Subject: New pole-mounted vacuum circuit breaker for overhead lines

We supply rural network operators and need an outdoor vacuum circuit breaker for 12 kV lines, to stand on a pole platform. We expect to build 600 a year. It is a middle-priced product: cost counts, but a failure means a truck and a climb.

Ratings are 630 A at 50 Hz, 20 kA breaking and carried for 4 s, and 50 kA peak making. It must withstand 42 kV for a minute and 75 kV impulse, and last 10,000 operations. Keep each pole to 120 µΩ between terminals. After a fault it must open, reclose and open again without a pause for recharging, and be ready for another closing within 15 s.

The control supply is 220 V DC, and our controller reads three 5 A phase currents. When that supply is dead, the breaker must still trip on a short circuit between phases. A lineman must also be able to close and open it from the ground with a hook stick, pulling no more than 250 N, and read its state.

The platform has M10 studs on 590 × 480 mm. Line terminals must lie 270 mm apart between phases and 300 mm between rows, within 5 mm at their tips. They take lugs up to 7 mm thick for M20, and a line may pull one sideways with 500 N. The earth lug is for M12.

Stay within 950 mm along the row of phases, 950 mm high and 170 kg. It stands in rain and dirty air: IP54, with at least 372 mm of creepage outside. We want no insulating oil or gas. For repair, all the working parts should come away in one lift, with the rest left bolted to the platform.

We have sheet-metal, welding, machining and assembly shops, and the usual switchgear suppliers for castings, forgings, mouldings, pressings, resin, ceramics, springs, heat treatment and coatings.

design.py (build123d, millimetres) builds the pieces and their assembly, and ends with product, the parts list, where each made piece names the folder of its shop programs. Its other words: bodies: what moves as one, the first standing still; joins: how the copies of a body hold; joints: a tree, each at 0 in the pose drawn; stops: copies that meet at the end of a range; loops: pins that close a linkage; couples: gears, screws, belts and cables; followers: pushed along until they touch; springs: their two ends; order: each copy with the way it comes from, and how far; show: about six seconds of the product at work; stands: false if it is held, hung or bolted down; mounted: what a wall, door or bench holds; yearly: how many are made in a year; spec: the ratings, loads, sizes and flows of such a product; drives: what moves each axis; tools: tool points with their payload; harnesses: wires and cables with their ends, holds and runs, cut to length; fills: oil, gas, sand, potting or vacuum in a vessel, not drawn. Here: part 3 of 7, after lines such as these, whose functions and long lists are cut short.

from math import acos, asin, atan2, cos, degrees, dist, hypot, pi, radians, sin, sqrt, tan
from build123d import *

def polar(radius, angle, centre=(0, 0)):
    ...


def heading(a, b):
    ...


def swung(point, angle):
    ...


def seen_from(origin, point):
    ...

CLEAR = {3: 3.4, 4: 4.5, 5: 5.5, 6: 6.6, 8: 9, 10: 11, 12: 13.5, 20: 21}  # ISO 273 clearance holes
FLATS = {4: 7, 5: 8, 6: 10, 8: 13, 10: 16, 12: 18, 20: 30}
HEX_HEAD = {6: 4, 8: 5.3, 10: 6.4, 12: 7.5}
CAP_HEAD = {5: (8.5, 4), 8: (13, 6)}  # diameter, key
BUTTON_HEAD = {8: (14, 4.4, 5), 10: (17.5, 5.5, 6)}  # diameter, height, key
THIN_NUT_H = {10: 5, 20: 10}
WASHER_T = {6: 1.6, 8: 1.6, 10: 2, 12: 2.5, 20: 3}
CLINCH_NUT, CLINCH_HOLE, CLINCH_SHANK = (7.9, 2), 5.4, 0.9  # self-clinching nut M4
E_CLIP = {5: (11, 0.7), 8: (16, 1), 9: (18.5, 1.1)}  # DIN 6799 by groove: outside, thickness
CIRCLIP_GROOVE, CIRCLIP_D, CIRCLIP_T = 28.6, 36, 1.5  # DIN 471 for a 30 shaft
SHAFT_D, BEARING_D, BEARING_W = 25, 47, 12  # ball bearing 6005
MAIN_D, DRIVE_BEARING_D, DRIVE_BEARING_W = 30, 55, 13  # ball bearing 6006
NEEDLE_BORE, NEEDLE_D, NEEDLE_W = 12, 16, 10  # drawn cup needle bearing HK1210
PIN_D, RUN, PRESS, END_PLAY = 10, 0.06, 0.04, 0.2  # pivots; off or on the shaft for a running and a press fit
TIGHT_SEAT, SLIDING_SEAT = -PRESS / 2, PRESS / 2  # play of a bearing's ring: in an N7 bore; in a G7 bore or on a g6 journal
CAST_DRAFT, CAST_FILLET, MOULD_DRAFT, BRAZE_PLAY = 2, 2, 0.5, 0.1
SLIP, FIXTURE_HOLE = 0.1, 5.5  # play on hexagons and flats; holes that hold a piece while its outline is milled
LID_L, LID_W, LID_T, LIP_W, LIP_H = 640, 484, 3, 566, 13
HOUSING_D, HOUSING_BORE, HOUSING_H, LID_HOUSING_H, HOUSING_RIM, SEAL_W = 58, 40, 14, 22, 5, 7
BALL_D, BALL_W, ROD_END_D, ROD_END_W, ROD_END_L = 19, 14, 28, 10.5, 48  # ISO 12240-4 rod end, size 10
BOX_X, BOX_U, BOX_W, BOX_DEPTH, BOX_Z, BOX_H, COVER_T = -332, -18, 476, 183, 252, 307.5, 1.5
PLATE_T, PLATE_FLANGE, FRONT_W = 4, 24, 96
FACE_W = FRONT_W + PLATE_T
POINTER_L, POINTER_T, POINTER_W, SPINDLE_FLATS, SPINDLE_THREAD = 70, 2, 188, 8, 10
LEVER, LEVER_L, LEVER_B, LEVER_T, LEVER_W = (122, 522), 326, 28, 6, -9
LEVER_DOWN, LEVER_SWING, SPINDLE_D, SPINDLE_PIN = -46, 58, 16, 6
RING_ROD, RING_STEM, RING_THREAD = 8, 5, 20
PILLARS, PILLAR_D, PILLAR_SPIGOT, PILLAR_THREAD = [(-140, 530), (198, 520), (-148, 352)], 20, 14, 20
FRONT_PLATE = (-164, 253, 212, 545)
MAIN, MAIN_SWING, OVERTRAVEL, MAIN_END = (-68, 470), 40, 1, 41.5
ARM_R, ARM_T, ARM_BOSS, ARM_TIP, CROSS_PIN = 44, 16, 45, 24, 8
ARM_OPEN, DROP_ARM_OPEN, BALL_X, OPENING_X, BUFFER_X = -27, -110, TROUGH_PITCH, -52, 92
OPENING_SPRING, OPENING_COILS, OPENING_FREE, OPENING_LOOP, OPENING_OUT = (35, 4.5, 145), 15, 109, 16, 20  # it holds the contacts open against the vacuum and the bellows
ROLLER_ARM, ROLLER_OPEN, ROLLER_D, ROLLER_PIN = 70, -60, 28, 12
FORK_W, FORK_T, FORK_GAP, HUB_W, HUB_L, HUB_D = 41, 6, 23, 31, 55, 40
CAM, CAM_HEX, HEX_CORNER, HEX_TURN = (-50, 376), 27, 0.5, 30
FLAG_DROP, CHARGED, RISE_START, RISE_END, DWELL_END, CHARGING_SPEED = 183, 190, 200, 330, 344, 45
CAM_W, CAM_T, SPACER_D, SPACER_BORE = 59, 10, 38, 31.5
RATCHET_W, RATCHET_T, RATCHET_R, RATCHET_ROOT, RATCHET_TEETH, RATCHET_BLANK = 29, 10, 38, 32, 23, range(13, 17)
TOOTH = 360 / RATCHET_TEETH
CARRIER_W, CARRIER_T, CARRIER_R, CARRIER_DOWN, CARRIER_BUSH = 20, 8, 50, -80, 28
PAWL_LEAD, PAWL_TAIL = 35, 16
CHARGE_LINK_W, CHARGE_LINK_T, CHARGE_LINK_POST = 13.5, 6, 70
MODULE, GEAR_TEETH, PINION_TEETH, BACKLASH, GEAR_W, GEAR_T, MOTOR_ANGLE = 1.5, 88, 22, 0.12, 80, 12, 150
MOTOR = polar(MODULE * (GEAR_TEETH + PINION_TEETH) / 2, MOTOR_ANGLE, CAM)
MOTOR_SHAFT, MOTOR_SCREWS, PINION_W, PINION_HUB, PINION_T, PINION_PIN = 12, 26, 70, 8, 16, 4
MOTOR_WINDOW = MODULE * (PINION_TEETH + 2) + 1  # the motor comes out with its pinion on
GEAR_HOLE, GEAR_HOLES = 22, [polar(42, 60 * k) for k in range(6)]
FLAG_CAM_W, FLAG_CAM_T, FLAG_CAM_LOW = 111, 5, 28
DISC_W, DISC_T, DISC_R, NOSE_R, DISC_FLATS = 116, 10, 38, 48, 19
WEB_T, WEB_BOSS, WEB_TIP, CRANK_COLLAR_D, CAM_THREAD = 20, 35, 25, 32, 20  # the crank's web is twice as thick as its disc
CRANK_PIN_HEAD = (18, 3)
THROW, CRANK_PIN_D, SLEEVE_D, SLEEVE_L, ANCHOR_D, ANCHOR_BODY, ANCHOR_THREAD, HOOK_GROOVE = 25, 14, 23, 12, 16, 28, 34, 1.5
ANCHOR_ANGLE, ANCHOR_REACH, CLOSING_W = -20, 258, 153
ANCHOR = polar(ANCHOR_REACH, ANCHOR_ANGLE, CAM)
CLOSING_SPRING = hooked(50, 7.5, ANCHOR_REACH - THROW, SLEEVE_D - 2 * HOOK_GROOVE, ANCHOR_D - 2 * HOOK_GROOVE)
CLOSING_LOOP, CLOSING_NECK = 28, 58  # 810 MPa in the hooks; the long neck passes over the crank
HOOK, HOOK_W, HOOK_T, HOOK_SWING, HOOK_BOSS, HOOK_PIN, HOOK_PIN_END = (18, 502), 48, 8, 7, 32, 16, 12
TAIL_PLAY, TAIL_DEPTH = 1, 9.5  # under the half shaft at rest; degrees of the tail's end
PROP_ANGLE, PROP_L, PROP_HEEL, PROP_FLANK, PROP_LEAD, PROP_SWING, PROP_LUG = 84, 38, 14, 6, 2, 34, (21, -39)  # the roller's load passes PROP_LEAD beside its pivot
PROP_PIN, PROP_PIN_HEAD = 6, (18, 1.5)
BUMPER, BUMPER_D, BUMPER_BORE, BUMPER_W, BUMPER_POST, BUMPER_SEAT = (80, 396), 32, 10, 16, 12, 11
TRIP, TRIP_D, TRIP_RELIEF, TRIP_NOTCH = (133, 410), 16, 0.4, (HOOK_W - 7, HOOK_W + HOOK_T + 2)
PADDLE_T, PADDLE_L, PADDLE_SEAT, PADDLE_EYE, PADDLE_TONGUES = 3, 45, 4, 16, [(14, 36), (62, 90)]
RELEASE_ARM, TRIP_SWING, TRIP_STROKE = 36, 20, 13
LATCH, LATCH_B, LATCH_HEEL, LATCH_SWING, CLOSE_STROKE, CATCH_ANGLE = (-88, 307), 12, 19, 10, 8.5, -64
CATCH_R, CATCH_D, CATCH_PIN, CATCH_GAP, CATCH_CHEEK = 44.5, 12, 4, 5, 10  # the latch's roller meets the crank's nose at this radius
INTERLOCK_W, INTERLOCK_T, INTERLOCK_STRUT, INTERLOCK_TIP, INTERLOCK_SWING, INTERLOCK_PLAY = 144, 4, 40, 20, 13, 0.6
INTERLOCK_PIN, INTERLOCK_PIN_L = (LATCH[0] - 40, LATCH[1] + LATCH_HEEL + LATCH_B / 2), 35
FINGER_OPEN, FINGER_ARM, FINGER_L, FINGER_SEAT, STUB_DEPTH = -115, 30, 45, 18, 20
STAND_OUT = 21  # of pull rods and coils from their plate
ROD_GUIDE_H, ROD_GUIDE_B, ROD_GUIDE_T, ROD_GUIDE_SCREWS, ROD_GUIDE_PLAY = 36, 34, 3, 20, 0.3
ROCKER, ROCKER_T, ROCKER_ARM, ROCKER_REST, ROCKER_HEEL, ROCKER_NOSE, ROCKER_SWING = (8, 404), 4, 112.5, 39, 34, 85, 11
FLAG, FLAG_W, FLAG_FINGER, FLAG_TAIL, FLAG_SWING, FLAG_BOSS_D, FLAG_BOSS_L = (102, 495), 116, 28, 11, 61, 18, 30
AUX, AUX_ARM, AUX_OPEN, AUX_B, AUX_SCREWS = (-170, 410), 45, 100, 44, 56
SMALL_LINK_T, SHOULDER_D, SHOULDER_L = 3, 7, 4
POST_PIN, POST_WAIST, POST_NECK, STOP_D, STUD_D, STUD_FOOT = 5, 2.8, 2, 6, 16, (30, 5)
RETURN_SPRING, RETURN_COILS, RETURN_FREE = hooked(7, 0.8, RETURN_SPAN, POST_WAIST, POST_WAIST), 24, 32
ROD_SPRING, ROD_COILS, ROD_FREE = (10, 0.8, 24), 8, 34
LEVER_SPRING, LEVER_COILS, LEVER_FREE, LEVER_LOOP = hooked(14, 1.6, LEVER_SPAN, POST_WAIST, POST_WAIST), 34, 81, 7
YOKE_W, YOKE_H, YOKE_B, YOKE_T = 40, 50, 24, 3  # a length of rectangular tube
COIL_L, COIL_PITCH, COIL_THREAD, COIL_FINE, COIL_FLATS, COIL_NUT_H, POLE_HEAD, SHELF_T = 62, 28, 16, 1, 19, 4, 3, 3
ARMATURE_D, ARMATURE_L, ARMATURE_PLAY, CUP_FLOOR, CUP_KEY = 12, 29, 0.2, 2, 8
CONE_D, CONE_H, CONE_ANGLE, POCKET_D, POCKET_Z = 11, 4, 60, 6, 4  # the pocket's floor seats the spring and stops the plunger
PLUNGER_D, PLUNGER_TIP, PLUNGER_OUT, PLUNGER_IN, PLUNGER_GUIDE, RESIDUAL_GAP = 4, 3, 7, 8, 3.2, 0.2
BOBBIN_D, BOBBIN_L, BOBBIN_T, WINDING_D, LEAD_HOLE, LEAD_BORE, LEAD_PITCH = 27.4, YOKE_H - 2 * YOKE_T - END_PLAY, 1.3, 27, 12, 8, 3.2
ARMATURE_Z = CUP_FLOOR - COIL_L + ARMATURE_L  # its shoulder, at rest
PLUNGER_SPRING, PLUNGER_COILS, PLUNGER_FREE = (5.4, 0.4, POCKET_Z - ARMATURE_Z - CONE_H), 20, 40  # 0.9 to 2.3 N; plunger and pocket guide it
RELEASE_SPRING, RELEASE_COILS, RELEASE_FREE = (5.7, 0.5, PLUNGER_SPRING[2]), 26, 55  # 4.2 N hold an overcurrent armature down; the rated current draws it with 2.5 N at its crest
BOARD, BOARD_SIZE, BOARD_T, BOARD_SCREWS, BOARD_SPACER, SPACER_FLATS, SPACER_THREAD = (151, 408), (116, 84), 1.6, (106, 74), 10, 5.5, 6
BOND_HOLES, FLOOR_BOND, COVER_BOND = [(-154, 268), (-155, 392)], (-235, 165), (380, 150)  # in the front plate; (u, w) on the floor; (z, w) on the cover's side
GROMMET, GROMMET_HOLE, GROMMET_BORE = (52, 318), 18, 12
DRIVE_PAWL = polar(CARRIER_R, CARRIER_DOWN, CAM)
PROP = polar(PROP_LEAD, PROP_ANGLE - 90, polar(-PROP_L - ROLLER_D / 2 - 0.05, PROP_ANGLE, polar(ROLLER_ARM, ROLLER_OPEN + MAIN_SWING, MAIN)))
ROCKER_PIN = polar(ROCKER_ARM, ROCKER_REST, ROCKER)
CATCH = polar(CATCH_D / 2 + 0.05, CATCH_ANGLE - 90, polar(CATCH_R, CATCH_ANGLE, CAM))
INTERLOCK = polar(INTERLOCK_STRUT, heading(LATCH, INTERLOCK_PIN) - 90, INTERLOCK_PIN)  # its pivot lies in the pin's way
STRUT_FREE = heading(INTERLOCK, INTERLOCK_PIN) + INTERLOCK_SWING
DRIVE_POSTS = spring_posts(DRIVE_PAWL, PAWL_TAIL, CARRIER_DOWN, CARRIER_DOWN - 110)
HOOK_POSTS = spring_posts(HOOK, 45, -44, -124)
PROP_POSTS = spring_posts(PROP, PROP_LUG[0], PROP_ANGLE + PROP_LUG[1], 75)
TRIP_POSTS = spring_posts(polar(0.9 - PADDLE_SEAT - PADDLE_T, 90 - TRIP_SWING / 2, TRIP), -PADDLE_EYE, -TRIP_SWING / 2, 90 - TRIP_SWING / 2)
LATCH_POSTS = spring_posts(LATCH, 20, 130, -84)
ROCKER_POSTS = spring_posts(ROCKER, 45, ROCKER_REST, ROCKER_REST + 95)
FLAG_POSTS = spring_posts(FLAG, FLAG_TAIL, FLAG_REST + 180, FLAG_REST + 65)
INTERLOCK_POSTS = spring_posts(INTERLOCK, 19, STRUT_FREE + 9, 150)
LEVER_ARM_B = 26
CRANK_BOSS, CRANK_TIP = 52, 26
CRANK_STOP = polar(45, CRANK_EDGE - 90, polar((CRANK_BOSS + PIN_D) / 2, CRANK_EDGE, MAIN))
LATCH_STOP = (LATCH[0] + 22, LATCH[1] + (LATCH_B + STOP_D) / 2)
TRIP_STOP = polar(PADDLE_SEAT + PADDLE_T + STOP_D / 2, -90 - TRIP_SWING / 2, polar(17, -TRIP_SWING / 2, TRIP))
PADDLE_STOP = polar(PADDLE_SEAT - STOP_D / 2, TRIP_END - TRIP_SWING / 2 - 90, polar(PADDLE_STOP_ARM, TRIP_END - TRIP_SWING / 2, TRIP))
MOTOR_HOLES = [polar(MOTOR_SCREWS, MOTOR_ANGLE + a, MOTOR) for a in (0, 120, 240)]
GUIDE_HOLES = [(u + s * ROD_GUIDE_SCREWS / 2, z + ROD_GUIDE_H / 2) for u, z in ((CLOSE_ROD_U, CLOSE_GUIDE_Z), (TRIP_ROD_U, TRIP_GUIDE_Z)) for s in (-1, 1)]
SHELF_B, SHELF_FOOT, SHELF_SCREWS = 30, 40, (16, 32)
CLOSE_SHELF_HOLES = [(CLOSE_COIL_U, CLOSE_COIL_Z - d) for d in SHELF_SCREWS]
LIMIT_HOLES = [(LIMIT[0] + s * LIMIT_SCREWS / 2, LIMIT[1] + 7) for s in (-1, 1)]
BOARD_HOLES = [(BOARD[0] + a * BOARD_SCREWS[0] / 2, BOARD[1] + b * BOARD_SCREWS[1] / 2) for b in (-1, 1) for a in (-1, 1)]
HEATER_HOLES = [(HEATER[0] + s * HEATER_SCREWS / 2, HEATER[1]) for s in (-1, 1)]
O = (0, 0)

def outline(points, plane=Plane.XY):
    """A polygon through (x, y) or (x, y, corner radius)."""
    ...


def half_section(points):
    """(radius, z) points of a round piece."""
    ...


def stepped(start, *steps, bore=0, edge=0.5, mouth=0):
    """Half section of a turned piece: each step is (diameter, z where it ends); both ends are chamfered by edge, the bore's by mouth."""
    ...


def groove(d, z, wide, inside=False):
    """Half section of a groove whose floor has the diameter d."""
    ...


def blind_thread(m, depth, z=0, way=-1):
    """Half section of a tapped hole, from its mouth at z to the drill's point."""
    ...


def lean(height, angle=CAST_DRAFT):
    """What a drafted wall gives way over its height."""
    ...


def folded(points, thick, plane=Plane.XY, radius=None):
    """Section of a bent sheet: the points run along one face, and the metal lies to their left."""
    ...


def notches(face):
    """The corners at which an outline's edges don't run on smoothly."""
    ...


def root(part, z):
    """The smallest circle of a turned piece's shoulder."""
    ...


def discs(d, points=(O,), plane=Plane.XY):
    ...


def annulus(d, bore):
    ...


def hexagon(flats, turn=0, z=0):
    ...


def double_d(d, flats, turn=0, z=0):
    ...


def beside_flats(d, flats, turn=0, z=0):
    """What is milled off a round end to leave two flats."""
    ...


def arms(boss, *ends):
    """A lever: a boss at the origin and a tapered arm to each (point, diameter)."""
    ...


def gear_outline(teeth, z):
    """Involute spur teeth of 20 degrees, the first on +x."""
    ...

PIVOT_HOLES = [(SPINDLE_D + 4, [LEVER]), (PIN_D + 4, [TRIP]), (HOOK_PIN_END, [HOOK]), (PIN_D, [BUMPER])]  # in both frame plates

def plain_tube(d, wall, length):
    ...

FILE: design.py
# ================================================================ main shaft
BALLS = [(-BALL_X, -1), (0, 1), (BALL_X, 1)]  # x of each rod end, and the side of its arm
ARM_SEATS = [(BOX_X - x - side * (BALL_W / 2 + WASHER_T[10] + ARM_T / 2), ARM_OPEN) for x, side in BALLS] + [(BOX_X - x, DROP_ARM_OPEN) for x in (OPENING_X, BUFFER_X)]  # (w, angle)
HUB_PIN = (HUB_W + HUB_L / 2, ROLLER_OPEN + 90)
LID_BEARING_X = LID_L / 2 - LID_T - LID_HOUSING_H
OPEN_POINTER, DISCHARGED_POINTER = -114, -130
SPINDLE_END, FINGER_W = POINTER_W + POINTER_T - END_PLAY, INTERLOCK_W + INTERLOCK_T / 2
FAR_BEARING, DRIVE_BEARING = BOX_X - LID_BEARING_X - BEARING_W, BOX_X + LID_BEARING_X  # w at which each begins
SHAFT_GROOVES = (DRIVE_BEARING - CIRCLIP_T - 0.1, DRIVE_BEARING + DRIVE_BEARING_W)
# (diameter, w where it ends): the far journal floats in its bearing, and the body slips through drive bearing and arms
SHAFT_STEPS = [(SHAFT_D - PRESS / 2, FAR_BEARING + BEARING_W + 3), (MAIN_D - RUN, SHAFT_GROOVES[0] + 1), (MAIN_D, SHAFT_GROOVES[1] + 6), (SHAFT_D, FRONT_W + HOUSING_H)]
SHAFT_HOLES = [*[(CROSS_PIN, w, angle) for w, angle in (*ARM_SEATS, HUB_PIN)], (STOP_D, FINGER_W, FINGER_OPEN + 90)]


def cross_hole(d, z, arm):
    """Square to the shaft and to an arm that points at this angle."""
    return discs(d, plane=Plane((0, 0, z), z_dir=polar(1, arm + 90)))


def make_main_shaft(stock=0):
    """z is w. The interlock's finger pins the position spindle in its outer end."""
    end, bore = FINGER_W + STUB_DEPTH / 2, PIN_D / 2
    floor = end - STUB_DEPTH
    with BuildPart() as shaft:
        revolve(stepped(FAR_BEARING - 2, *{min(d + 2 * stock, MAIN_D): w for d, w in SHAFT_STEPS}.items(), edge=1.5 + stock))
        for _, w in SHAFT_STEPS[::2]:
            chamfer(shaft.edges().filter_by(GeomType.CIRCLE).filter_by_position(Axis.Z, w - 0.01, w + 0.01).sort_by(SortBy.RADIUS)[-1], 1)
        revolve(stepped(FRONT_W, (FINGER_SEAT, end)))
        revolve(half_section([(0, end), (bore, end), (bore, floor), (bore - 0.1, floor), (bore - 0.1, floor - 1.5), (0, floor - 3.3)]), mode=Mode.SUBTRACT)
        for hole in SHAFT_HOLES:
            extrude(cross_hole(*hole), SHAFT_D, both=True, mode=Mode.SUBTRACT)
        for w in SHAFT_GROOVES:
            revolve(groove(CIRCLIP_GROOVE, w, CIRCLIP_T + 0.1), mode=Mode.SUBTRACT)
    return shaft.part


def pointer_spindle(start, pointer):
    """z is w. The pointer lies on two flats, under an M4 screw."""
    with BuildPart() as spindle:
        revolve(stepped(start, (PIN_D - RUN, SPINDLE_END), edge=0.3))
        extrude(beside_flats(PIN_D, SPINDLE_FLATS, pointer, POINTER_W), POINTER_T, mode=Mode.SUBTRACT)
        revolve(blind_thread(4, SPINDLE_THREAD, SPINDLE_END), mode=Mode.SUBTRACT)
    return spindle.part


def make_position_spindle():
    with BuildPart() as spindle:
        add(pointer_spindle(FINGER_W - STUB_DEPTH / 2 + 1, OPEN_POINTER))
        extrude(cross_hole(*SHAFT_HOLES[-1]), PIN_D, both=True, mode=Mode.SUBTRACT)
    return spindle.part


def make_shaft_arm():
    with BuildPart() as arm:
        extrude(arms(ARM_BOSS, ((ARM_R, 0), ARM_TIP)), ARM_T / 2, both=True)
        Hole(MAIN_D / 2)
        with Locations((ARM_R, 0)):
            Hole(10 / 2)  # tapped M10
        extrude(cross_hole(CROSS_PIN, 0, 0), ARM_BOSS, both=True, mode=Mode.SUBTRACT)
    return arm.part


def make_spring_pin():
    wire = OPENING_SPRING[1]
    with BuildPart() as pin:
        revolve(stepped(-ARM_T - THIN_NUT_H[10] - 2, (PIN_D, OPENING_OUT + wire), (PIN_D + wire, OPENING_OUT + wire + 3), edge=1))  # M10 through the arm
        revolve(groove(7.7, -3, 3), mode=Mode.SUBTRACT)  # DIN 76 relief
        extrude(hexagon(FLATS[10]), 3)
    return pin.part


def spring_hook(mean, wire, reach):
    """The middle of the wire in its crown is at z = 0, and its shank ends at reach."""
    with BuildPart() as hook:
        with BuildLine(Plane.XZ) as line:
            Line((-mean / 2, reach), (-mean / 2, mean / 2))
            CenterArc((0, mean / 2), mean / 2, 180, 180)
        with BuildSketch(Plane.XY.offset(reach)), Locations((-mean / 2, 0)):
            RegularPolygon(0.49 * wire, 6)
        sweep(path=line.line)
        split(bisect_by=Plane.XY)
    return hook.part


def tension_spring(d, wire, length):
    """Its length is taken to the middle of the wire in each hook's crown."""
    mean = d - wire
    with BuildPart() as spring:
        add(spring_hook(mean, wire, mean + wire))
        mirror(about=Plane.XY.offset(length / 2))
        with Locations((0, 0, mean - wire / 2)):
            add(plain_tube(d, wire, length - 2 * mean + wire))
    return spring.part


def coned_spring(d, wire, length, loop, neck=None):
    """A tension spring whose last two turns at each end wind down to a small hook, which has little bending stress. The first hook may have a long neck."""
    short = loop + wire / 2
    low, high = neck or short, length - short
    middle = [(loop / 2, low), ((d - wire) / 2, low + 2 * wire), ((d - wire) / 2, high - 2 * wire), (loop / 2, high)]
    with BuildPart() as spring:
        revolve(half_section([(r + wire / 2, z) for r, z in middle] + [(r - wire / 2, z) for r, z in middle[::-1]]))
        for end, reach in ((Pos(), low), (Pos(0, 0, length) * Rot(180, 0, 0), short)):
            add(end * spring_hook(loop, wire, reach + wire / 2))
    return spring.part


def make_opening_spring():
    return coned_spring(*OPENING_SPRING, OPENING_LOOP)


def make_crank_hub():
    """The two crank plates are welded against its shoulders."""
    start = FORK_W + FORK_T - HUB_W
    with BuildPart() as hub:
        revolve(stepped(0, (HUB_D - 4, start), (HUB_D, start + FORK_GAP), (HUB_D - 4, HUB_L), bore=SHAFT_D))
        extrude(cross_hole(CROSS_PIN, HUB_L / 2, HUB_PIN[1]), HUB_D, both=True, mode=Mode.SUBTRACT)
    return hub.part


def make_crank_plate():
    roller, tail = polar(ROLLER_ARM, ROLLER_OPEN), polar(AUX_ARM, AUX_OPEN)
    with BuildPart() as plate:
        extrude(arms(CRANK_BOSS, (roller, CRANK_TIP), (tail, 16)), FORK_T)
        Hole((HUB_D - 4) / 2 + 0.05)
        with Locations(roller):
            Hole(ROLLER_PIN / 2)
        with Locations(tail):
            Hole(5 / 2)  # tapped M5
    return plate.part


def make_roller(stock=0):
    with BuildPart() as roller:
        revolve(stepped(0, (ROLLER_D + 2 * stock, FORK_GAP - 2 * END_PLAY), bore=ROLLER_PIN + SLIP - 2 * stock, edge=0.5 + stock))
    return roller.part


def make_roller_pin(stock=0):
    with BuildPart() as pin:
        revolve(stepped(0, (ROLLER_PIN + PRESS + 2 * stock, FORK_GAP + 2 * FORK_T), edge=1 + stock))
    return pin.part


# ================================================================ mechanism frame
FRONT_REAMED = [*PIVOT_HOLES, (PIN_D, [LATCH, INTERLOCK, ROCKER, CRANK_STOP]), (STOP_D, [LATCH_STOP, TRIP_STOP, PADDLE_STOP]),
                (POST_PIN, [posts[1] for posts in (FLAG_POSTS, TRIP_POSTS, HOOK_POSTS, ROCKER_POSTS, INTERLOCK_POSTS, LATCH_POSTS)])]
FRONT_TAPPED = [(3, BOARD_HOLES), (4, LIMIT_HOLES + HEATER_HOLES + BOND_HOLES)]


def make_front_plate():
    left, low, right, high = FRONT_PLATE
    holes = [
        (HOUSING_D + 0.2, [MAIN, CAM]), (CLEAR[10], PILLARS), (CLEAR[20], [ANCHOR]), (FLAG_BOSS_D + 0.2, [FLAG]), (MOTOR_WINDOW, [MOTOR]),
        (GROMMET_HOLE, [GROMMET]), (CLEAR[5], MOTOR_HOLES), (CLEAR[4], GUIDE_HOLES + CLOSE_SHELF_HOLES), *FRONT_REAMED, *FRONT_TAPPED,
    ]
    with BuildPart() as plate:
        extrude(outline([(*seen_from(CAM, p), 12) for p in ((left, low), (right, low), (right, high), (left, high))]), PLATE_T)
        for d, points in holes:
            with Locations(*[seen_from(CAM, p) for p in points]):
                Hole(d / 2)
    return plate.part


def make_frame_pillar():
    length = FRONT_W - PLATE_T
    with BuildPart() as pillar:
        revolve(stepped(-PLATE_T, (PILLAR_SPIGOT, 0), (PILLAR_D, length)))
        revolve(blind_thread(10, PILLAR_THREAD, length), mode=Mode.SUBTRACT)
    return pillar.part


def hook_groove(d, middle):
    """For the closing spring's hook."""
    wide = CLOSING_SPRING[1] + 1
    return groove(d - 2 * HOOK_GROOVE, middle - wide / 2, wide)


def make_anchor_pillar():
    length, hook = FRONT_W - PLATE_T, CLOSING_W - PLATE_T
    with BuildPart() as pillar:
        revolve(stepped(-PLATE_T, (PILLAR_SPIGOT, 0), (ANCHOR_BODY, length), (ANCHOR_D, hook + 8)))
        revolve(stepped(0, (20, length + ANCHOR_THREAD), edge=1.5))  # M20 through the front plate
        revolve(hook_groove(ANCHOR_D, hook), mode=Mode.SUBTRACT)
    return pillar.part


def make_latch_pin(stock=0):
    seat, length = HOOK_W - PLATE_T, FRONT_W - PLATE_T
    with BuildPart() as pin:
        revolve(stepped(-PLATE_T, (HOOK_PIN_END + PRESS + 2 * stock, 0), (PILLAR_D, seat - END_PLAY), (HOOK_PIN - RUN + 2 * stock, length),
                        (HOOK_PIN_END - RUN + 2 * stock, length + PLATE_T), edge=0.5 + stock))
    return pin.part


def make_latch_spacer():
    with BuildPart() as sleeve:
        revolve(stepped(0, (PILLAR_D, FRONT_W - HOOK_W - HOOK_T - END_PLAY), bore=HOOK_PIN))
    return sleeve.part


BUMPER_START = HOOK_W + (HOOK_T - BUMPER_W) / 2


def make_bumper_post(stock=0):
    """It lies between the frame plates, and the rubber ring snaps into its waist. z is w."""
    with BuildPart() as post:
        revolve(stepped(0, (PIN_D + PRESS + 2 * stock, PLATE_T), (BUMPER_POST, FRONT_W), (PIN_D - RUN + 2 * stock, FACE_W), edge=0.5 + stock))
        revolve(groove(BUMPER_SEAT, BUMPER_START, BUMPER_W), mode=Mode.SUBTRACT)
    return post.part


def pivot_stud(height, thick, *foot):
    """Plug-welded in a plate; a lever of that thickness runs on it at that height, under an E-clip. A foot, welded all round, spreads the closing spring's load."""
    with BuildPart() as stud:
        revolve(stepped(-PLATE_T, (PIN_D - RUN, 0), *foot, (STUD_D, height - END_PLAY), (PIN_D - RUN, height + thick + 3)))
        revolve(groove(8, height + thick + END_PLAY, E_CLIP[8][1] + 0.05), mode=Mode.SUBTRACT)
    return stud.part


def make_pawl_stud():
    return pivot_stud(RATCHET_W - PLATE_T, RATCHET_T, STUD_FOOT)


def make_latch_stud():
    return pivot_stud(DISC_W - FACE_W, DISC_T, STUD_FOOT)


def make_interlock_stud():
    return pivot_stud(INTERLOCK_W - FACE_W, INTERLOCK_T)


def make_rocker_stud():
    return pivot_stud(FLAG_CAM_W - FACE_W, ROCKER_T)


# ================================================================ cam shaft and charging gear
CAM_END, CAM_FLATS_W = DISC_W + WEB_T - 0.5, FLAG_CAM_W - 1


def make_cam_shaft():
    """z is w. The rear bearing is pressed on flush with its end. The front one slides on, and the end bolt clamps it, with crank, flag cam and collar, against the hexagon."""
    with BuildPart() as shaft:
        revolve(stepped(PLATE_T + HOUSING_H - BEARING_W, (SHAFT_D, FRONT_W), (SHAFT_D - SLIDING_SEAT, CAM_END), edge=1))
        extrude(hexagon(CAM_HEX, HEX_TURN, RATCHET_W), FRONT_W - RATCHET_W)
        revolve(blind_thread(12, CAM_THREAD, CAM_END), mode=Mode.SUBTRACT)
        extrude(beside_flats(SHAFT_D, DISC_FLATS, ANCHOR_ANGLE, CAM_FLATS_W), CAM_END - CAM_FLATS_W, mode=Mode.SUBTRACT)
    return shaft.part


def hex_bore(turn=HEX_TURN):
    return outline([(*polar((CAM_HEX + SLIP) / sqrt(3), turn + angle), HEX_CORNER) for angle in range(0, 360, 60)])


def flats_bore():
    return double_d(SHAFT_D + SLIP, DISC_FLATS + SLIP, ANCHOR_ANGLE)


def make_ratchet_wheel():
    """Teeth are left out where the drive pawl lies once the spring is charged."""
    gap = outline([(RATCHET_ROOT - 1.2, 0, 0.6), (RATCHET_R + 2, 0), polar(RATCHET_R + 0.2, TOOTH - 1.5)])
    with BuildPart() as wheel:
        with BuildSketch():
            Circle(RATCHET_R)
            with Locations(*[Rot(0, 0, CARRIER_DOWN - PAWL_LEAD + k * TOOTH) for k in range(RATCHET_TEETH) if k not in RATCHET_BLANK]):
                add(gap, mode=Mode.SUBTRACT)
        extrude(amount=RATCHET_T)
        extrude(hex_bore(), RATCHET_T, mode=Mode.SUBTRACT)
    return wheel.part


def cam_lift(turned):
    """The main shaft rises by a cosine law."""
    part = min(max((turned - RISE_START) / (RISE_END - RISE_START), 0), 1)
    return (MAIN_SWING + OVERTRAVEL) * (1 - cos(pi * part)) / 2


def roller_on_cam(turned):
    """The roller's centre as the cam sees it."""
    return swung(seen_from(CAM, polar(ROLLER_ARM, ROLLER_OPEN + cam_lift(turned), MAIN)), turned)


def cam_point(turned):
    return polar(ROLLER_D / 2 + 0.1, heading(roller_on_cam(turned - 0.1), roller_on_cam(turned + 0.1)) + 90, roller_on_cam(turned))


CAM_FIXTURE = [polar(26, heading(O, cam_point(RISE_END - 60))), polar(45, heading(O, cam_point(RISE_END - 10)))]


def make_closing_cam():
    heel = -45  # where the cam's back meets its base circle
    with BuildPart() as cam:
        with BuildSketch() as sketch:
            with BuildLine():
                ThreePointArc(cam_point(heel), cam_point(90), cam_point(RISE_START))
                Spline(*[cam_point(a) for a in range(RISE_START, RISE_END + 1, 5)])
                ThreePointArc(cam_point(RISE_END), cam_point((RISE_END + DWELL_END) / 2), cam_point(DWELL_END))
                Line(cam_point(DWELL_END), cam_point(heel))
            make_face()
            for corner in (DWELL_END, heel):
                fillet(sketch.vertices().sort_by_distance(Vector(cam_point(corner)))[0], 3.5)
        extrude(amount=CAM_T)
        extrude(hex_bore(), CAM_T, mode=Mode.SUBTRACT)
        with Locations(*CAM_FIXTURE):
            Hole(FIXTURE_HOLE / 2)
    return cam.part


def spacer(length):
    """It slips over the hexagon's corners."""
    with BuildPart() as ring:
        revolve(stepped(0, (SPACER_D, length), bore=SPACER_BORE))
    return ring.part


def make_cam_spacer():
    return spacer(CAM_W - RATCHET_W - RATCHET_T)


def make_gear_spacer():
    return spacer(GEAR_W - CAM_W - CAM_T)


def make_gear_ring():
    return spacer(FRONT_W - END_PLAY - GEAR_W - GEAR_T)


def make_gear_wheel():
    with BuildPart() as gear:
        extrude(gear_outline(GEAR_TEETH, 0), GEAR_T)
        extrude(hex_bore(HEX_TURN - MOTOR_ANGLE), GEAR_T, mode=Mode.SUBTRACT)
        with Locations(*GEAR_HOLES):
            Hole(GEAR_HOLE / 2)
    return gear.part


def pinion_blank(rim):
    with BuildPart() as blank:
        extrude(annulus(2 * MOTOR_SHAFT, MOTOR_SHAFT), PINION_HUB)
        extrude(Plane.XY.offset(PINION_HUB) * annulus(rim, MOTOR_SHAFT), PINION_T)
    return blank.part


def make_pinion():
    with BuildPart() as pinion:
        add(pinion_blank(MODULE * (PINION_TEETH - 3)))
        extrude(gear_outline(PINION_TEETH, PINION_HUB), PINION_T)
        Hole(MOTOR_SHAFT / 2)
        extrude(cross_hole(PINION_PIN, PINION_HUB / 2, 0), MOTOR_SHAFT, both=True, mode=Mode.SUBTRACT)
    return pinion.part


def make_flag_cam():
    """The rocker drops into its notch just past dead centre."""
    wall = ROCKER_NOSE + FLAG_DROP
    with BuildPart() as cam:
        with BuildSketch():
            with BuildLine():
                rim = CenterArc(O, DISC_R, wall + 75, 285)
                floor = CenterArc(O, FLAG_CAM_LOW, wall, 32)
                Line(rim @ 1, floor @ 0)
                Line(floor @ 1, rim @ 0)
            make_face()
        extrude(amount=FLAG_CAM_T)
        extrude(flats_bore(), FLAG_CAM_T, mode=Mode.SUBTRACT)
    return cam.part


def make_crank_collar():
    with BuildPart() as collar:
        revolve(stepped(0, (CRANK_COLLAR_D, FLAG_CAM_W - FRONT_W - BEARING_W), bore=SHAFT_D + SLIP, edge=0.3))
    return collar.part


def crank_web():
    return arms(WEB_BOSS, (polar(THROW, ANCHOR_ANGLE), WEB_TIP))


def crank_blank(thick):
    face = CATCH_ANGLE + CHARGED
    with BuildPart() as blank:
        extrude(discs(2 * DISC_R), thick)
        extrude(outline([polar(DISC_R - 5, face), polar(NOSE_R, face), (*polar(NOSE_R, face + 12), 5), polar(DISC_R - 1, face + 42)]), thick)
    return blank.part


def make_spring_crank():
    """Its nose rests on the closing latch's roller when the spring is charged."""
    head, sunk = CRANK_PIN_HEAD
    with BuildPart() as crank:
        add(crank_blank(DISC_T))
        extrude(crank_web(), WEB_T)
        extrude(flats_bore(), WEB_T, mode=Mode.SUBTRACT)
        with Locations(Pos(polar(THROW, ANCHOR_ANGLE)) * Rot(180, 0, 0)):
            CounterBoreHole(CRANK_PIN_D / 2, head / 2 + 0.25, sunk)
    return crank.part


SLEEVE_SEAT = [CLOSING_W - DISC_W + side * (SLEEVE_L / 2 + END_PLAY) for side in (-1, 1)]
JOURNAL_START = CLOSING_W - DISC_W - NEEDLE_W / 2 - END_PLAY


def make_crank_pin(stock=0):
    """Pressed in from behind; its head is caught between the crank and the flag cam. The needles run on its journal."""
    (head, sunk), clip = CRANK_PIN_HEAD, SLEEVE_SEAT[1]
    with BuildPart() as pin:
        revolve(stepped(SLIP, (head, sunk), (CRANK_PIN_D + PRESS + 2 * stock, WEB_T), (CRANK_PIN_D - 0.2, JOURNAL_START), (NEEDLE_BORE - PRESS / 2 + 2 * stock, clip + 4), edge=0.5 + stock))
        fillet(root(pin.part, JOURNAL_START), 0.5)
        revolve(groove(9, clip, E_CLIP[9][1] + 0.05), mode=Mode.SUBTRACT)
    return pin.part


def make_hook_sleeve():
    """It turns on a needle bearing, so that the spring draws the crank on from just past dead centre, where the motor is cut off."""
    with BuildPart() as sleeve:
        revolve(stepped(-SLEEVE_L / 2, (SLEEVE_D, SLEEVE_L / 2), bore=NEEDLE_D, mouth=0.5))
        revolve(hook_groove(SLEEVE_D, 0), mode=Mode.SUBTRACT)
    return sleeve.part


def make_closing_spring():
    return coned_spring(*CLOSING_SPRING, CLOSING_LOOP, CLOSING_NECK)


def make_pawl_carrier():
    pin, post = seen_from(CAM, DRIVE_PAWL), seen_from(CAM, DRIVE_POSTS[1])
    with BuildPart() as carrier:
        extrude(arms(44, (pin, 24), (post, 14)), CARRIER_T)
        for d, point in ((CARRIER_BUSH, O), (PIN_D, pin), (POST_PIN, post)):
            with Locations(point):
                Hole(d / 2)
    return carrier.part


def make_pawl():
    """+x points away from the ratchet wheel. The same piece drives and holds."""
    wheel, face = (-CARRIER_R, 0), 0.2 - PAWL_LEAD
    beak = [polar(RATCHET_ROOT + 0.2, face, wheel), polar(RATCHET_R + 2, face, wheel), (0, -16, 10), (6, -4), (-7, -2), (*polar(RATCHET_R + 1.5, face + 13, wheel), 3)]
    with BuildPart() as pawl:
        extrude(arms(20, ((PAWL_TAIL, 0), 12)), RATCHET_T)
        extrude(outline(beak), RATCHET_T)
        Hole(PIN_D / 2)
        with Locations((PAWL_TAIL, 0)):
            Hole(POST_PIN / 2)
    return pawl.part


PIN_HEAD = (16, CHARGE_LINK_W - END_PLAY - CARRIER_W)
LEVER_ARM_T = 15


def make_carrier_pin(stock=0):
    clip = RATCHET_W + RATCHET_T + END_PLAY - CARRIER_W
    with BuildPart() as pin:
        revolve(stepped(PIN_HEAD[1] - 3, PIN_HEAD, (PIN_D + PRESS + 2 * stock, CARRIER_T), (PIN_D - RUN + 2 * stock, clip + 3)))
        revolve(groove(8, clip, E_CLIP[8][1] + 0.05), mode=Mode.SUBTRACT)
    return pin.part


def make_arm_pin(stock=0):
    with BuildPart() as pin:
        revolve(stepped(PIN_HEAD[1] - 3, PIN_HEAD, (PIN_D + PRESS + 2 * stock, LEVER_ARM_T)))
    return pin.part


def flat_link(length, wide, thick, hole, post=None):
    with BuildPart() as link:
        extrude(arms(wide, ((length, 0), wide)), thick)
        with Locations(O, (length, 0)):
            Hole(hole / 2)
        if post:
            with Locations((post, 0)):
                Hole(POST_PIN / 2)
    return link.part


def make_charging_link():
    return flat_link(dist(CAM, LEVER), 20, CHARGE_LINK_T, PIN_D + 0.2, CHARGE_LINK_POST)


def make_lever_arm():
    with BuildPart() as arm:
        extrude(arms(LEVER_ARM_B, ((CARRIER_R, 0), LEVER_ARM_B)), LEVER_ARM_T)
        extrude(discs(2 * SPINDLE_D), LEVER_ARM_T)
        Hole(SPINDLE_D / 2)
        with Locations((CARRIER_R, 0)):
            Hole(PIN_D / 2)
        extrude(cross_hole(SPINDLE_PIN, LEVER_ARM_T / 2, 0), 2 * SPINDLE_D, both=True, mode=Mode.SUBTRACT)
    return arm.part


def make_lever_spindle():
    """z is w."""
    with BuildPart() as spindle:
        revolve(stepped(LEVER_W - 2, (SPINDLE_D - RUN, FACE_W + 4), edge=1))
        extrude(cross_hole(SPINDLE_PIN, CARRIER_W + LEVER_ARM_T / 2, CARRIER_DOWN), SPINDLE_D, both=True, mode=Mode.SUBTRACT)
    return spindle.part


def make_lever_spring():
    return coned_spring(*LEVER_SPRING, LEVER_LOOP)


# ================================================================ latches, releases and flag
HOOK_FIXTURE = [(18, -72), polar(120, -46)]


def make_trip_latch():
    """The prop stands in its socket. The roller's load urges it out, and its tail bears on the half shaft; the bumper in its crotch stops it both ways."""
    socket, bumper = seen_from(HOOK, PROP), seen_from(HOOK, BUMPER)
    tail = dist(HOOK, TRIP) - 0.1
    catch = heading(HOOK, TRIP) - degrees(asin((TRIP_D / 2 + TAIL_PLAY) / tail))
    chin = polar(tail, catch - TAIL_DEPTH)
    under = heading(chin, bumper) - degrees(asin(BUMPER_D / 2 / dist(chin, bumper)))
    back = swung(bumper, -HOOK_SWING)[0] - BUMPER_D / 2
    crotch = polar((back - chin[0]) / cos(radians(under)), under, chin)
    flank = polar(PROP_FLANK, PROP_ANGLE + 90, socket)
    lip, ledge, sole = polar(12, PROP_ANGLE, flank), socket[1] - 1, socket[1] - 22
    toe = polar(18, 222, lip)
    with BuildPart() as latch:
        with BuildSketch() as sketch:
            add(outline([polar(HOOK_BOSS / 2 - 1, 45), polar(tail - 14, catch), polar(tail + 2, catch), polar(-2, under, chin), (*crotch, 6), (back, sole, 15), (toe[0], sole, 15), (*toe, 8),
                         (*lip, 1), flank, (socket[0], ledge), (8, ledge, 6), (-13, -6)]))
            Circle(tail, mode=Mode.INTERSECT)
            Circle(HOOK_BOSS / 2)
            fillet([notch for notch in notches(sketch.face()) if Vector(notch).length < HOOK_BOSS / 2 + 1], 6)
            add(discs(PROP_HEEL + SLIP, [socket]), mode=Mode.SUBTRACT)
            fillet(sketch.vertices().sort_by_distance(polar(PROP_HEEL / 2, PROP_ANGLE + 60, socket))[0], 3)
        extrude(amount=HOOK_T)
        Hole(HOOK_PIN / 2)
        with Locations(*HOOK_FIXTURE):
            Hole(FIXTURE_HOLE / 2)
        with Locations(seen_from(HOOK, HOOK_POSTS[0]), seen_from(HOOK, PROP_POSTS[1])):
            Hole(POST_PIN / 2)
    return latch.part


def prop_outline():
    lug, back = polar(*PROP_LUG), 2 - PROP_FLANK
    with BuildSketch() as sketch:
        add(outline([(0, PROP_FLANK), (PROP_L, PROP_FLANK, 0.5), (PROP_L, back + 3, 1), (0, back)]))
        SlotCenterPoint((lug[0], lug[1] + 6), lug, 2 * POST_PIN)
        Circle(PROP_HEEL / 2)
        fillet(notches(sketch.face()), 2.2)
    return sketch.sketch


def make_latch_prop():
    """The rising roller brushes it aside, and it is light enough to snap back under the roller before the cam has passed. x runs from its heel to its tip."""
    with BuildPart() as prop:
        extrude(prop_outline(), HOOK_T)
        Hole(PROP_PIN / 2)
        with Locations(polar(*PROP_LUG)):
            Hole(POST_PIN / 2)
    return prop.part


PROP_CLIP = HOOK_T + 2 * END_PLAY + WASHER_T[6]


def make_prop_pin():
    """Its head and a washer overlap the socket's rim, and keep the prop in line with the latch."""
    head, high = PROP_PIN_HEAD
    with BuildPart() as pin:
        revolve(stepped(-high, (head, 0), (PROP_PIN - RUN, PROP_CLIP + 2), edge=0.3))
        revolve(groove(5, PROP_CLIP, E_CLIP[5][1] + 0.05), mode=Mode.SUBTRACT)
    return pin.part

NOTCH_ANGLE = heading(TRIP, HOOK) - TRIP_SWING / 2
PADDLE_SCREWS = [(0, sum(tongue) / 2) for tongue in PADDLE_TONGUES]
PADDLE_FLATS = [(start - 0.5, end + 0.5) for start, end in PADDLE_TONGUES]
TRIP_SHOULDERS = PLATE_T + 2 + END_PLAY, FRONT_W - 2 - END_PLAY


def make_trip_shaft(stock=0):
    """Cut away past its axis where the latch passes; the paddle lies on two flats. z is w."""
    journal = PIN_D - RUN + 2 * stock
    with BuildPart() as shaft:
        revolve(stepped(0, (journal, TRIP_SHOULDERS[0]), (TRIP_D, TRIP_SHOULDERS[1]), (journal, FACE_W), edge=0.5 + stock))
        for angle, floor, (start, end) in [(NOTCH_ANGLE, -TRIP_RELIEF, TRIP_NOTCH), *[(-90, PADDLE_SEAT, flat) for flat in PADDLE_FLATS]]:
            with Locations(Rot(0, 0, angle) * Pos(floor, 0, start)):
                Box(TRIP_D, 2 * TRIP_D, end - start, align=(Align.MIN, Align.CENTER, Align.MIN), mode=Mode.SUBTRACT)
        extrude(discs(4, PADDLE_SCREWS, Plane.XZ), TRIP_D, both=True, mode=Mode.SUBTRACT)  # tapped M4
    return shaft.part


def make_trip_paddle():
    """The coils lift its long side, the ring draws down the short one. y is w."""
    (rear, a), (b, front) = PADDLE_TONGUES
    rod, gap = FRONT_W - STAND_OUT, TRIP_D / 2 + 1
    with BuildPart() as paddle:
        with BuildSketch():
            add(outline([(-gap, rear, 2), (PADDLE_L, rear, 5), (PADDLE_L, front, 5), (-PADDLE_L, front, 5), (-PADDLE_L, b, 5), (gap, b, 1), (gap, a, 1), (-gap, a, 2)]))
            SlotCenterPoint((-PADDLE_L, rod), (2 - RELEASE_ARM, rod), RING_STEM + 1, mode=Mode.SUBTRACT)
        extrude(amount=PADDLE_T)
        with Locations(*PADDLE_SCREWS):
            Hole(CLEAR[4] / 2)
        with Locations((-PADDLE_EYE, TRIP_POST_W + POST_NECK)), GridLocations(RETURN_SPRING[0] - RETURN_SPRING[1], 0, 2, 1):
            Hole(PADDLE_T / 2)  # the spring's hook goes down one and up the other
    return paddle.part


def rod_slot():
    with BuildSketch(Plane.XZ) as sketch:
        SlotCenterPoint((RELEASE_ARM + 1, DISC_T / 2), (RELEASE_ARM - 1, DISC_T / 2), RING_STEM + 1)
    return sketch.sketch


FORK_FLOOR = CATCH[1] - LATCH[1] - CATCH_D / 2 - 1


def latch_blank():
    (x, y), half, cheek = seen_from(LATCH, CATCH), LATCH_B / 2, CATCH_CHEEK / 2
    heel = [(0, half), (-16, LATCH_HEEL + LATCH_B, 5), (-46, LATCH_HEEL + LATCH_B, 3), (-46, LATCH_HEEL, 2), (-22, LATCH_HEEL, 3), (-7, -half)]
    with BuildPart() as blank:
        with BuildSketch() as sketch:
            add(outline([*heel, (x + cheek, -half, 5), (x + cheek, y), (x - cheek, y), (x - cheek, half, 2)]))
            add(discs(CATCH_CHEEK, [(x, y)]))
            Circle(11)
            fillet([notch for notch in notches(sketch.face()) if Vector(notch).length < 12], 2)
        extrude(amount=DISC_T)
    return blank.part


def make_closing_latch():
    """The crank's nose bears on a roller in its forked tip. The load passes just inside the pivot, and holds the latch on its stop."""
    catch = seen_from(LATCH, CATCH)
    with BuildPart() as latch:
        add(latch_blank())
        with Locations((catch[0], FORK_FLOOR, DISC_T / 2)):
            Box(2 * CATCH_D, 2 * CATCH_D, CATCH_GAP, align=(Align.CENTER, Align.MIN, Align.CENTER), mode=Mode.SUBTRACT)
        with Locations(catch):
            Hole(CATCH_PIN / 2)
        Hole(PIN_D / 2)
        with Locations(seen_from(LATCH, LATCH_POSTS[0])):
            Hole(POST_PIN / 2)
        with Locations(seen_from(LATCH, INTERLOCK_PIN)):
            Hole(STOP_D / 2)
        extrude(rod_slot(), LATCH_B, both=True, mode=Mode.SUBTRACT)
    return latch.part


def make_latch_roller(stock=0):
    with BuildPart() as roller:
        revolve(stepped(0, (CATCH_D + 2 * stock, CATCH_GAP - END_PLAY), bore=CATCH_PIN + SLIP - 2 * stock, edge=0.3 + stock))
    return roller.part


def make_interlock_lever():
    """Once it is closed, the strut stands on the closing latch's pin and bars a second release."""
    head = polar((INTERLOCK_TIP + STOP_D) / 2 + 0.05, FINGER_OPEN - 90, polar(FINGER_ARM, FINGER_OPEN, seen_from(INTERLOCK, MAIN)))
    end = INTERLOCK_STRUT - STOP_D / 2 - INTERLOCK_PLAY
    with BuildPart() as lever:
        extrude(arms(22, (polar(4, FINGER_OPEN - 90, head), 10)), INTERLOCK_T)
        extrude(discs(INTERLOCK_TIP, [head]), INTERLOCK_T)
        extrude(Rot(0, 0, STRUT_FREE) * outline([(0, -8), (24, -2, 20), (end, -2, 0.5), (end, 6, 2), (0, 10.5)]), INTERLOCK_T)
        Hole(PIN_D / 2)
        with Locations(seen_from(INTERLOCK, INTERLOCK_POSTS[0])):
            Hole(POST_PIN / 2)
    return lever.part


def coil_shelf(count):
    """The solenoids' poles clamp their yokes to its underside, at y = 0."""
    seats = [(0, STAND_OUT + k * COIL_PITCH) for k in range(count)]
    with BuildPart() as shelf:
        extrude(folded([(-SHELF_FOOT, 0), (SHELF_T, 0), (SHELF_T, seats[-1][1] + YOKE_B / 2 + 1)], SHELF_T, Plane.YZ), SHELF_B / 2, both=True)
        extrude(discs(COIL_THREAD + 0.5, seats, Plane.XZ), -SHELF_T, mode=Mode.SUBTRACT)
        with Locations(*[(0, -d) for d in SHELF_SCREWS]):
            Hole(CLINCH_HOLE / 2)
    return shelf.part


def make_release_shelf():
    return coil_shelf(3)


def make_closing_shelf():
    return coil_shelf(1)


def make_rod_guide():
    leg = STAND_OUT + 9
    with BuildPart() as guide:
        extrude(folded([(0, leg), O, (ROD_GUIDE_H, 0), (ROD_GUIDE_H, leg)], ROD_GUIDE_T, Plane.YZ), ROD_GUIDE_B / 2, both=True)
        for d, through in ((RING_ROD, ROD_GUIDE_T), (RING_STEM, ROD_GUIDE_H)):
            extrude(discs(d + ROD_GUIDE_PLAY, [(0, STAND_OUT)], Plane.XZ), -through, mode=Mode.SUBTRACT)
        with Locations((0, ROD_GUIDE_H / 2)), GridLocations(ROD_GUIDE_SCREWS, 0, 2, 1):
            Hole(CLINCH_HOLE / 2)
    return guide.part


def make_rod_spring():
    return plain_tube(*ROD_SPRING)


def make_return_spring():
    return tension_spring(*RETURN_SPRING)


def make_flag_rocker():
    """Its beak feels the flag cam, its heel works the motor's limit switch, and its pin turns the spring pointer."""
    beak, pin = seen_from(ROCKER, polar(DISC_R + 0.05, ROCKER_NOSE, CAM)), seen_from(ROCKER, ROCKER_PIN)
    with BuildPart() as rocker:
        extrude(arms(22, (pin, 12)), ROCKER_T)
        extrude(arms(14, ((0, -ROCKER_HEEL), 14)), ROCKER_T)
        extrude(outline([beak, (-50, 25, 2), (-27, 14, 10), (-7, -5), (3, 8), (-22, 26, 20), (-62, 42, 7)]), ROCKER_T)
        Hole(PIN_D / 2)
        with Locations(pin, seen_from(ROCKER, ROCKER_POSTS[0])):
            Hole(POST_PIN / 2)
    return rocker.part


def make_switch_link():
    return flat_link(dist(MAIN, AUX), 14, SMALL_LINK_T, SHOULDER_D + 0.2)


def make_flag_arm():
    """Its spring keeps the finger on the rocker's pin, which lies on +x."""
    edge = POST_PIN / 2 + 0.05
    with BuildPart() as arm:
        extrude(arms(20, ((-FLAG_TAIL, 0), 12)), ROCKER_T)
        extrude(outline([(0, edge), (FLAG_FINGER, edge, 2), (FLAG_FINGER, 8, 3), (0, 9.5)]), ROCKER_T)
        Hole(PIN_D / 2)
        with Locations((-FLAG_TAIL, 0)):
            Hole(POST_PIN / 2)
    return arm.part


FLAG_BOSS_W = FLAG_W - END_PLAY - FLAG_BOSS_L
FLAG_CLIP_W = FLAG_BOSS_W - END_PLAY - E_CLIP[8][1]


def make_flag_spindle():
    with BuildPart() as spindle:
        add(pointer_spindle(FLAG_CLIP_W - 2, DISCHARGED_POINTER))
        revolve(groove(8, FLAG_CLIP_W, E_CLIP[8][1] + 0.05), mode=Mode.SUBTRACT)
    return spindle.part


def make_flag_boss():
    with BuildPart() as boss:
        revolve(stepped(0, (FLAG_BOSS_D, FLAG_BOSS_L), bore=PIN_D))
    return boss.part


# ================================================================ solenoids and control board
LEAD_OUTLET = Plane((0, YOKE_W / 2 - YOKE_T, -YOKE_H / 2), x_dir=(-1, 0, 0), z_dir=(0, 1, 0))


def make_coil_yoke():
    with BuildPart() as yoke:
        with BuildSketch(Plane.YZ), Locations((0, -YOKE_H / 2)):
            RectangleRounded(YOKE_W, YOKE_H, 2 * YOKE_T)
            RectangleRounded(YOKE_W - 2 * YOKE_T, YOKE_H - 2 * YOKE_T, YOKE_T, mode=Mode.SUBTRACT)
        extrude(amount=YOKE_B / 2, both=True)
        Hole(COIL_THREAD / 2)  # tapped M16 x 1
        extrude(discs(LEAD_HOLE, plane=LEAD_OUTLET), YOKE_T, mode=Mode.SUBTRACT)
    return yoke.part


def magnet_pole(stroke):
    """A hollow screw, set with locking compound, whose conical mouth draws the armature through this stroke."""
    rim, top = ARMATURE_Z + stroke + RESIDUAL_GAP, SHELF_T + POLE_HEAD
    throat = rim + (CONE_D - POCKET_D) / 2 / tan(radians(CONE_ANGLE / 2))
    with BuildPart() as pole:
        extrude(hexagon(COIL_FLATS, z=SHELF_T), POLE_HEAD)
        revolve(stepped(0, (COIL_FLATS + 3, top), edge=1.6), mode=Mode.INTERSECT)
        revolve(stepped(rim, (ARMATURE_D - SLIP, -YOKE_T), (COIL_THREAD, SHELF_T + 1), edge=0.1))
        revolve(half_section([(0, rim), (CONE_D / 2, rim), (POCKET_D / 2, throat), (POCKET_D / 2, POCKET_Z), (0, POCKET_Z)]), mode=Mode.SUBTRACT)
        Hole(PLUNGER_GUIDE / 2)
    return pole.part


def make_closing_pole():
    return magnet_pole(CLOSE_STROKE)


def make_release_pole():
    return magnet_pole(TRIP_STROKE)


def make_armature_cup():
    """M16 x 1 outside. On the bench a key in its floor screws it flush with the yoke's inside, and its nut locks it for good."""
    with BuildPart() as cup:
        revolve(stepped(-COIL_L, (COIL_THREAD, YOKE_T - YOKE_H)))
        Hole(ARMATURE_D / 2, COIL_L - CUP_FLOOR)
        extrude(hexagon(CUP_KEY + SLIP), -COIL_L, mode=Mode.SUBTRACT)
    return cup.part


def make_armature():
    foot, top, side, cone = CUP_FLOOR - COIL_L, ARMATURE_Z + CONE_H, (ARMATURE_D - ARMATURE_PLAY) / 2, CONE_D / 2 - ARMATURE_PLAY
    with BuildPart() as armature:
        revolve(half_section([(0, foot), (side - 0.5, foot), (side, foot + 0.5), (side, ARMATURE_Z), (cone, ARMATURE_Z), (cone - lean(CONE_H, CONE_ANGLE / 2), top), (0, top)]))
        with Locations((0, 0, top)):
            Hole((PLUNGER_D + SLIP) / 2, PLUNGER_IN)
    return armature.part


def magnet_plunger(stroke):
    """After this stroke its shoulder stops the armature short of the pole, so that it doesn't stick."""
    foot, shoulder, top = ARMATURE_Z + CONE_H - PLUNGER_IN, POCKET_Z - stroke, PLUNGER_OUT + PLUNGER_TIP / 2
    with BuildPart() as plunger:
        revolve(half_section([(0, foot), (PLUNGER_D / 2, foot, 0.5), (PLUNGER_D / 2, shoulder), (PLUNGER_TIP / 2, shoulder), (PLUNGER_TIP / 2, top, PLUNGER_TIP / 2 - 0.1), (0, top)]))
    return plunger.part


def make_closing_plunger():
    return magnet_plunger(CLOSE_STROKE)


def make_plunger():
    return magnet_plunger(TRIP_STROKE)


def make_plunger_spring():
    return plain_tube(*PLUNGER_SPRING)


def make_release_spring():
    return plain_tube(*RELEASE_SPRING)


def make_coil_bobbin():
    """Its bore guides the armature, and widens from the middle to both ends."""
    end, tube = BOBBIN_L / 2, ARMATURE_D / 2 + BOBBIN_T
    cheek = [(BOBBIN_D / 2, end - 0.1), (BOBBIN_D / 2, end - BOBBIN_T + 0.1), (tube, end - BOBBIN_T, 0.5)]
    with BuildPart() as bobbin:
        revolve(half_section([(ARMATURE_D / 2, 0), (ARMATURE_D / 2 + lean(end, MOULD_DRAFT), end), (tube, end), *cheek, (tube, 0)]))
        mirror(about=Plane.XY)
    return bobbin.part


def make_coil_winding():
    end, tube = BOBBIN_L / 2 - BOBBIN_T, ARMATURE_D / 2 + BOBBIN_T
    with BuildPart() as winding:
        revolve(half_section([(tube, -end, 0.5), (WINDING_D / 2, -end), (WINDING_D / 2, end), (tube, end, 0.5)]))
    return winding.part


def make_control_board():
    """Carries the two fuses, the varistors across motor and coils, and the relay against pumping."""
    with BuildPart() as board:
        with BuildSketch():
            Rectangle(*BOARD_SIZE)
        extrude(amount=BOARD_T)
        with GridLocations(*BOARD_SCREWS, 2, 2):
            Hole(3.2 / 2)
    return board.part


# ================================================================ bought parts
def hex_prism(m, high):
    """Half section that chamfers a hexagon's corners."""
    flat, corner = FLATS[m] / 2, FLATS[m] / sqrt(3) + 0.01
    drop = 0.8 * (corner - flat)
    return half_section([O, (flat - 0.01, 0), (corner, drop), (corner, high - drop), (flat - 0.01, high), (0, high)])


def make_bolt(m, length):
    with BuildPart() as bolt:
        extrude(hexagon(FLATS[m]), HEX_HEAD[m])
        revolve(hex_prism(m, HEX_HEAD[m]), mode=Mode.INTERSECT)
        revolve(stepped(-length, (m, 1), edge=0.6))
    return bolt.part


def make_cap_screw(m, length):
    head, key = CAP_HEAD[m]
    with BuildPart() as screw:
        revolve(stepped(-length, (m, 0), (head, m), edge=0.6))
        extrude(hexagon(key, z=m), -0.55 * m, mode=Mode.SUBTRACT)
    return screw.part


def make_button_screw(m, length):
    head, high, key = BUTTON_HEAD[m]
    with BuildPart() as screw:
        with BuildSketch(Plane.XZ):
            with BuildLine():
                side = Polyline((0.2 * head, high), (0, high), (0, -length), (m / 2 - 0.6, -length), (m / 2, 0.6 - length), (m / 2, 0), (head / 2, 0), (head / 2, 0.15 * high))
                RadiusArc(side @ 0, side @ 1, head / 2)
            make_face()
        revolve()
        extrude(hexagon(key, z=high), -0.6 * high, mode=Mode.SUBTRACT)
    return screw.part
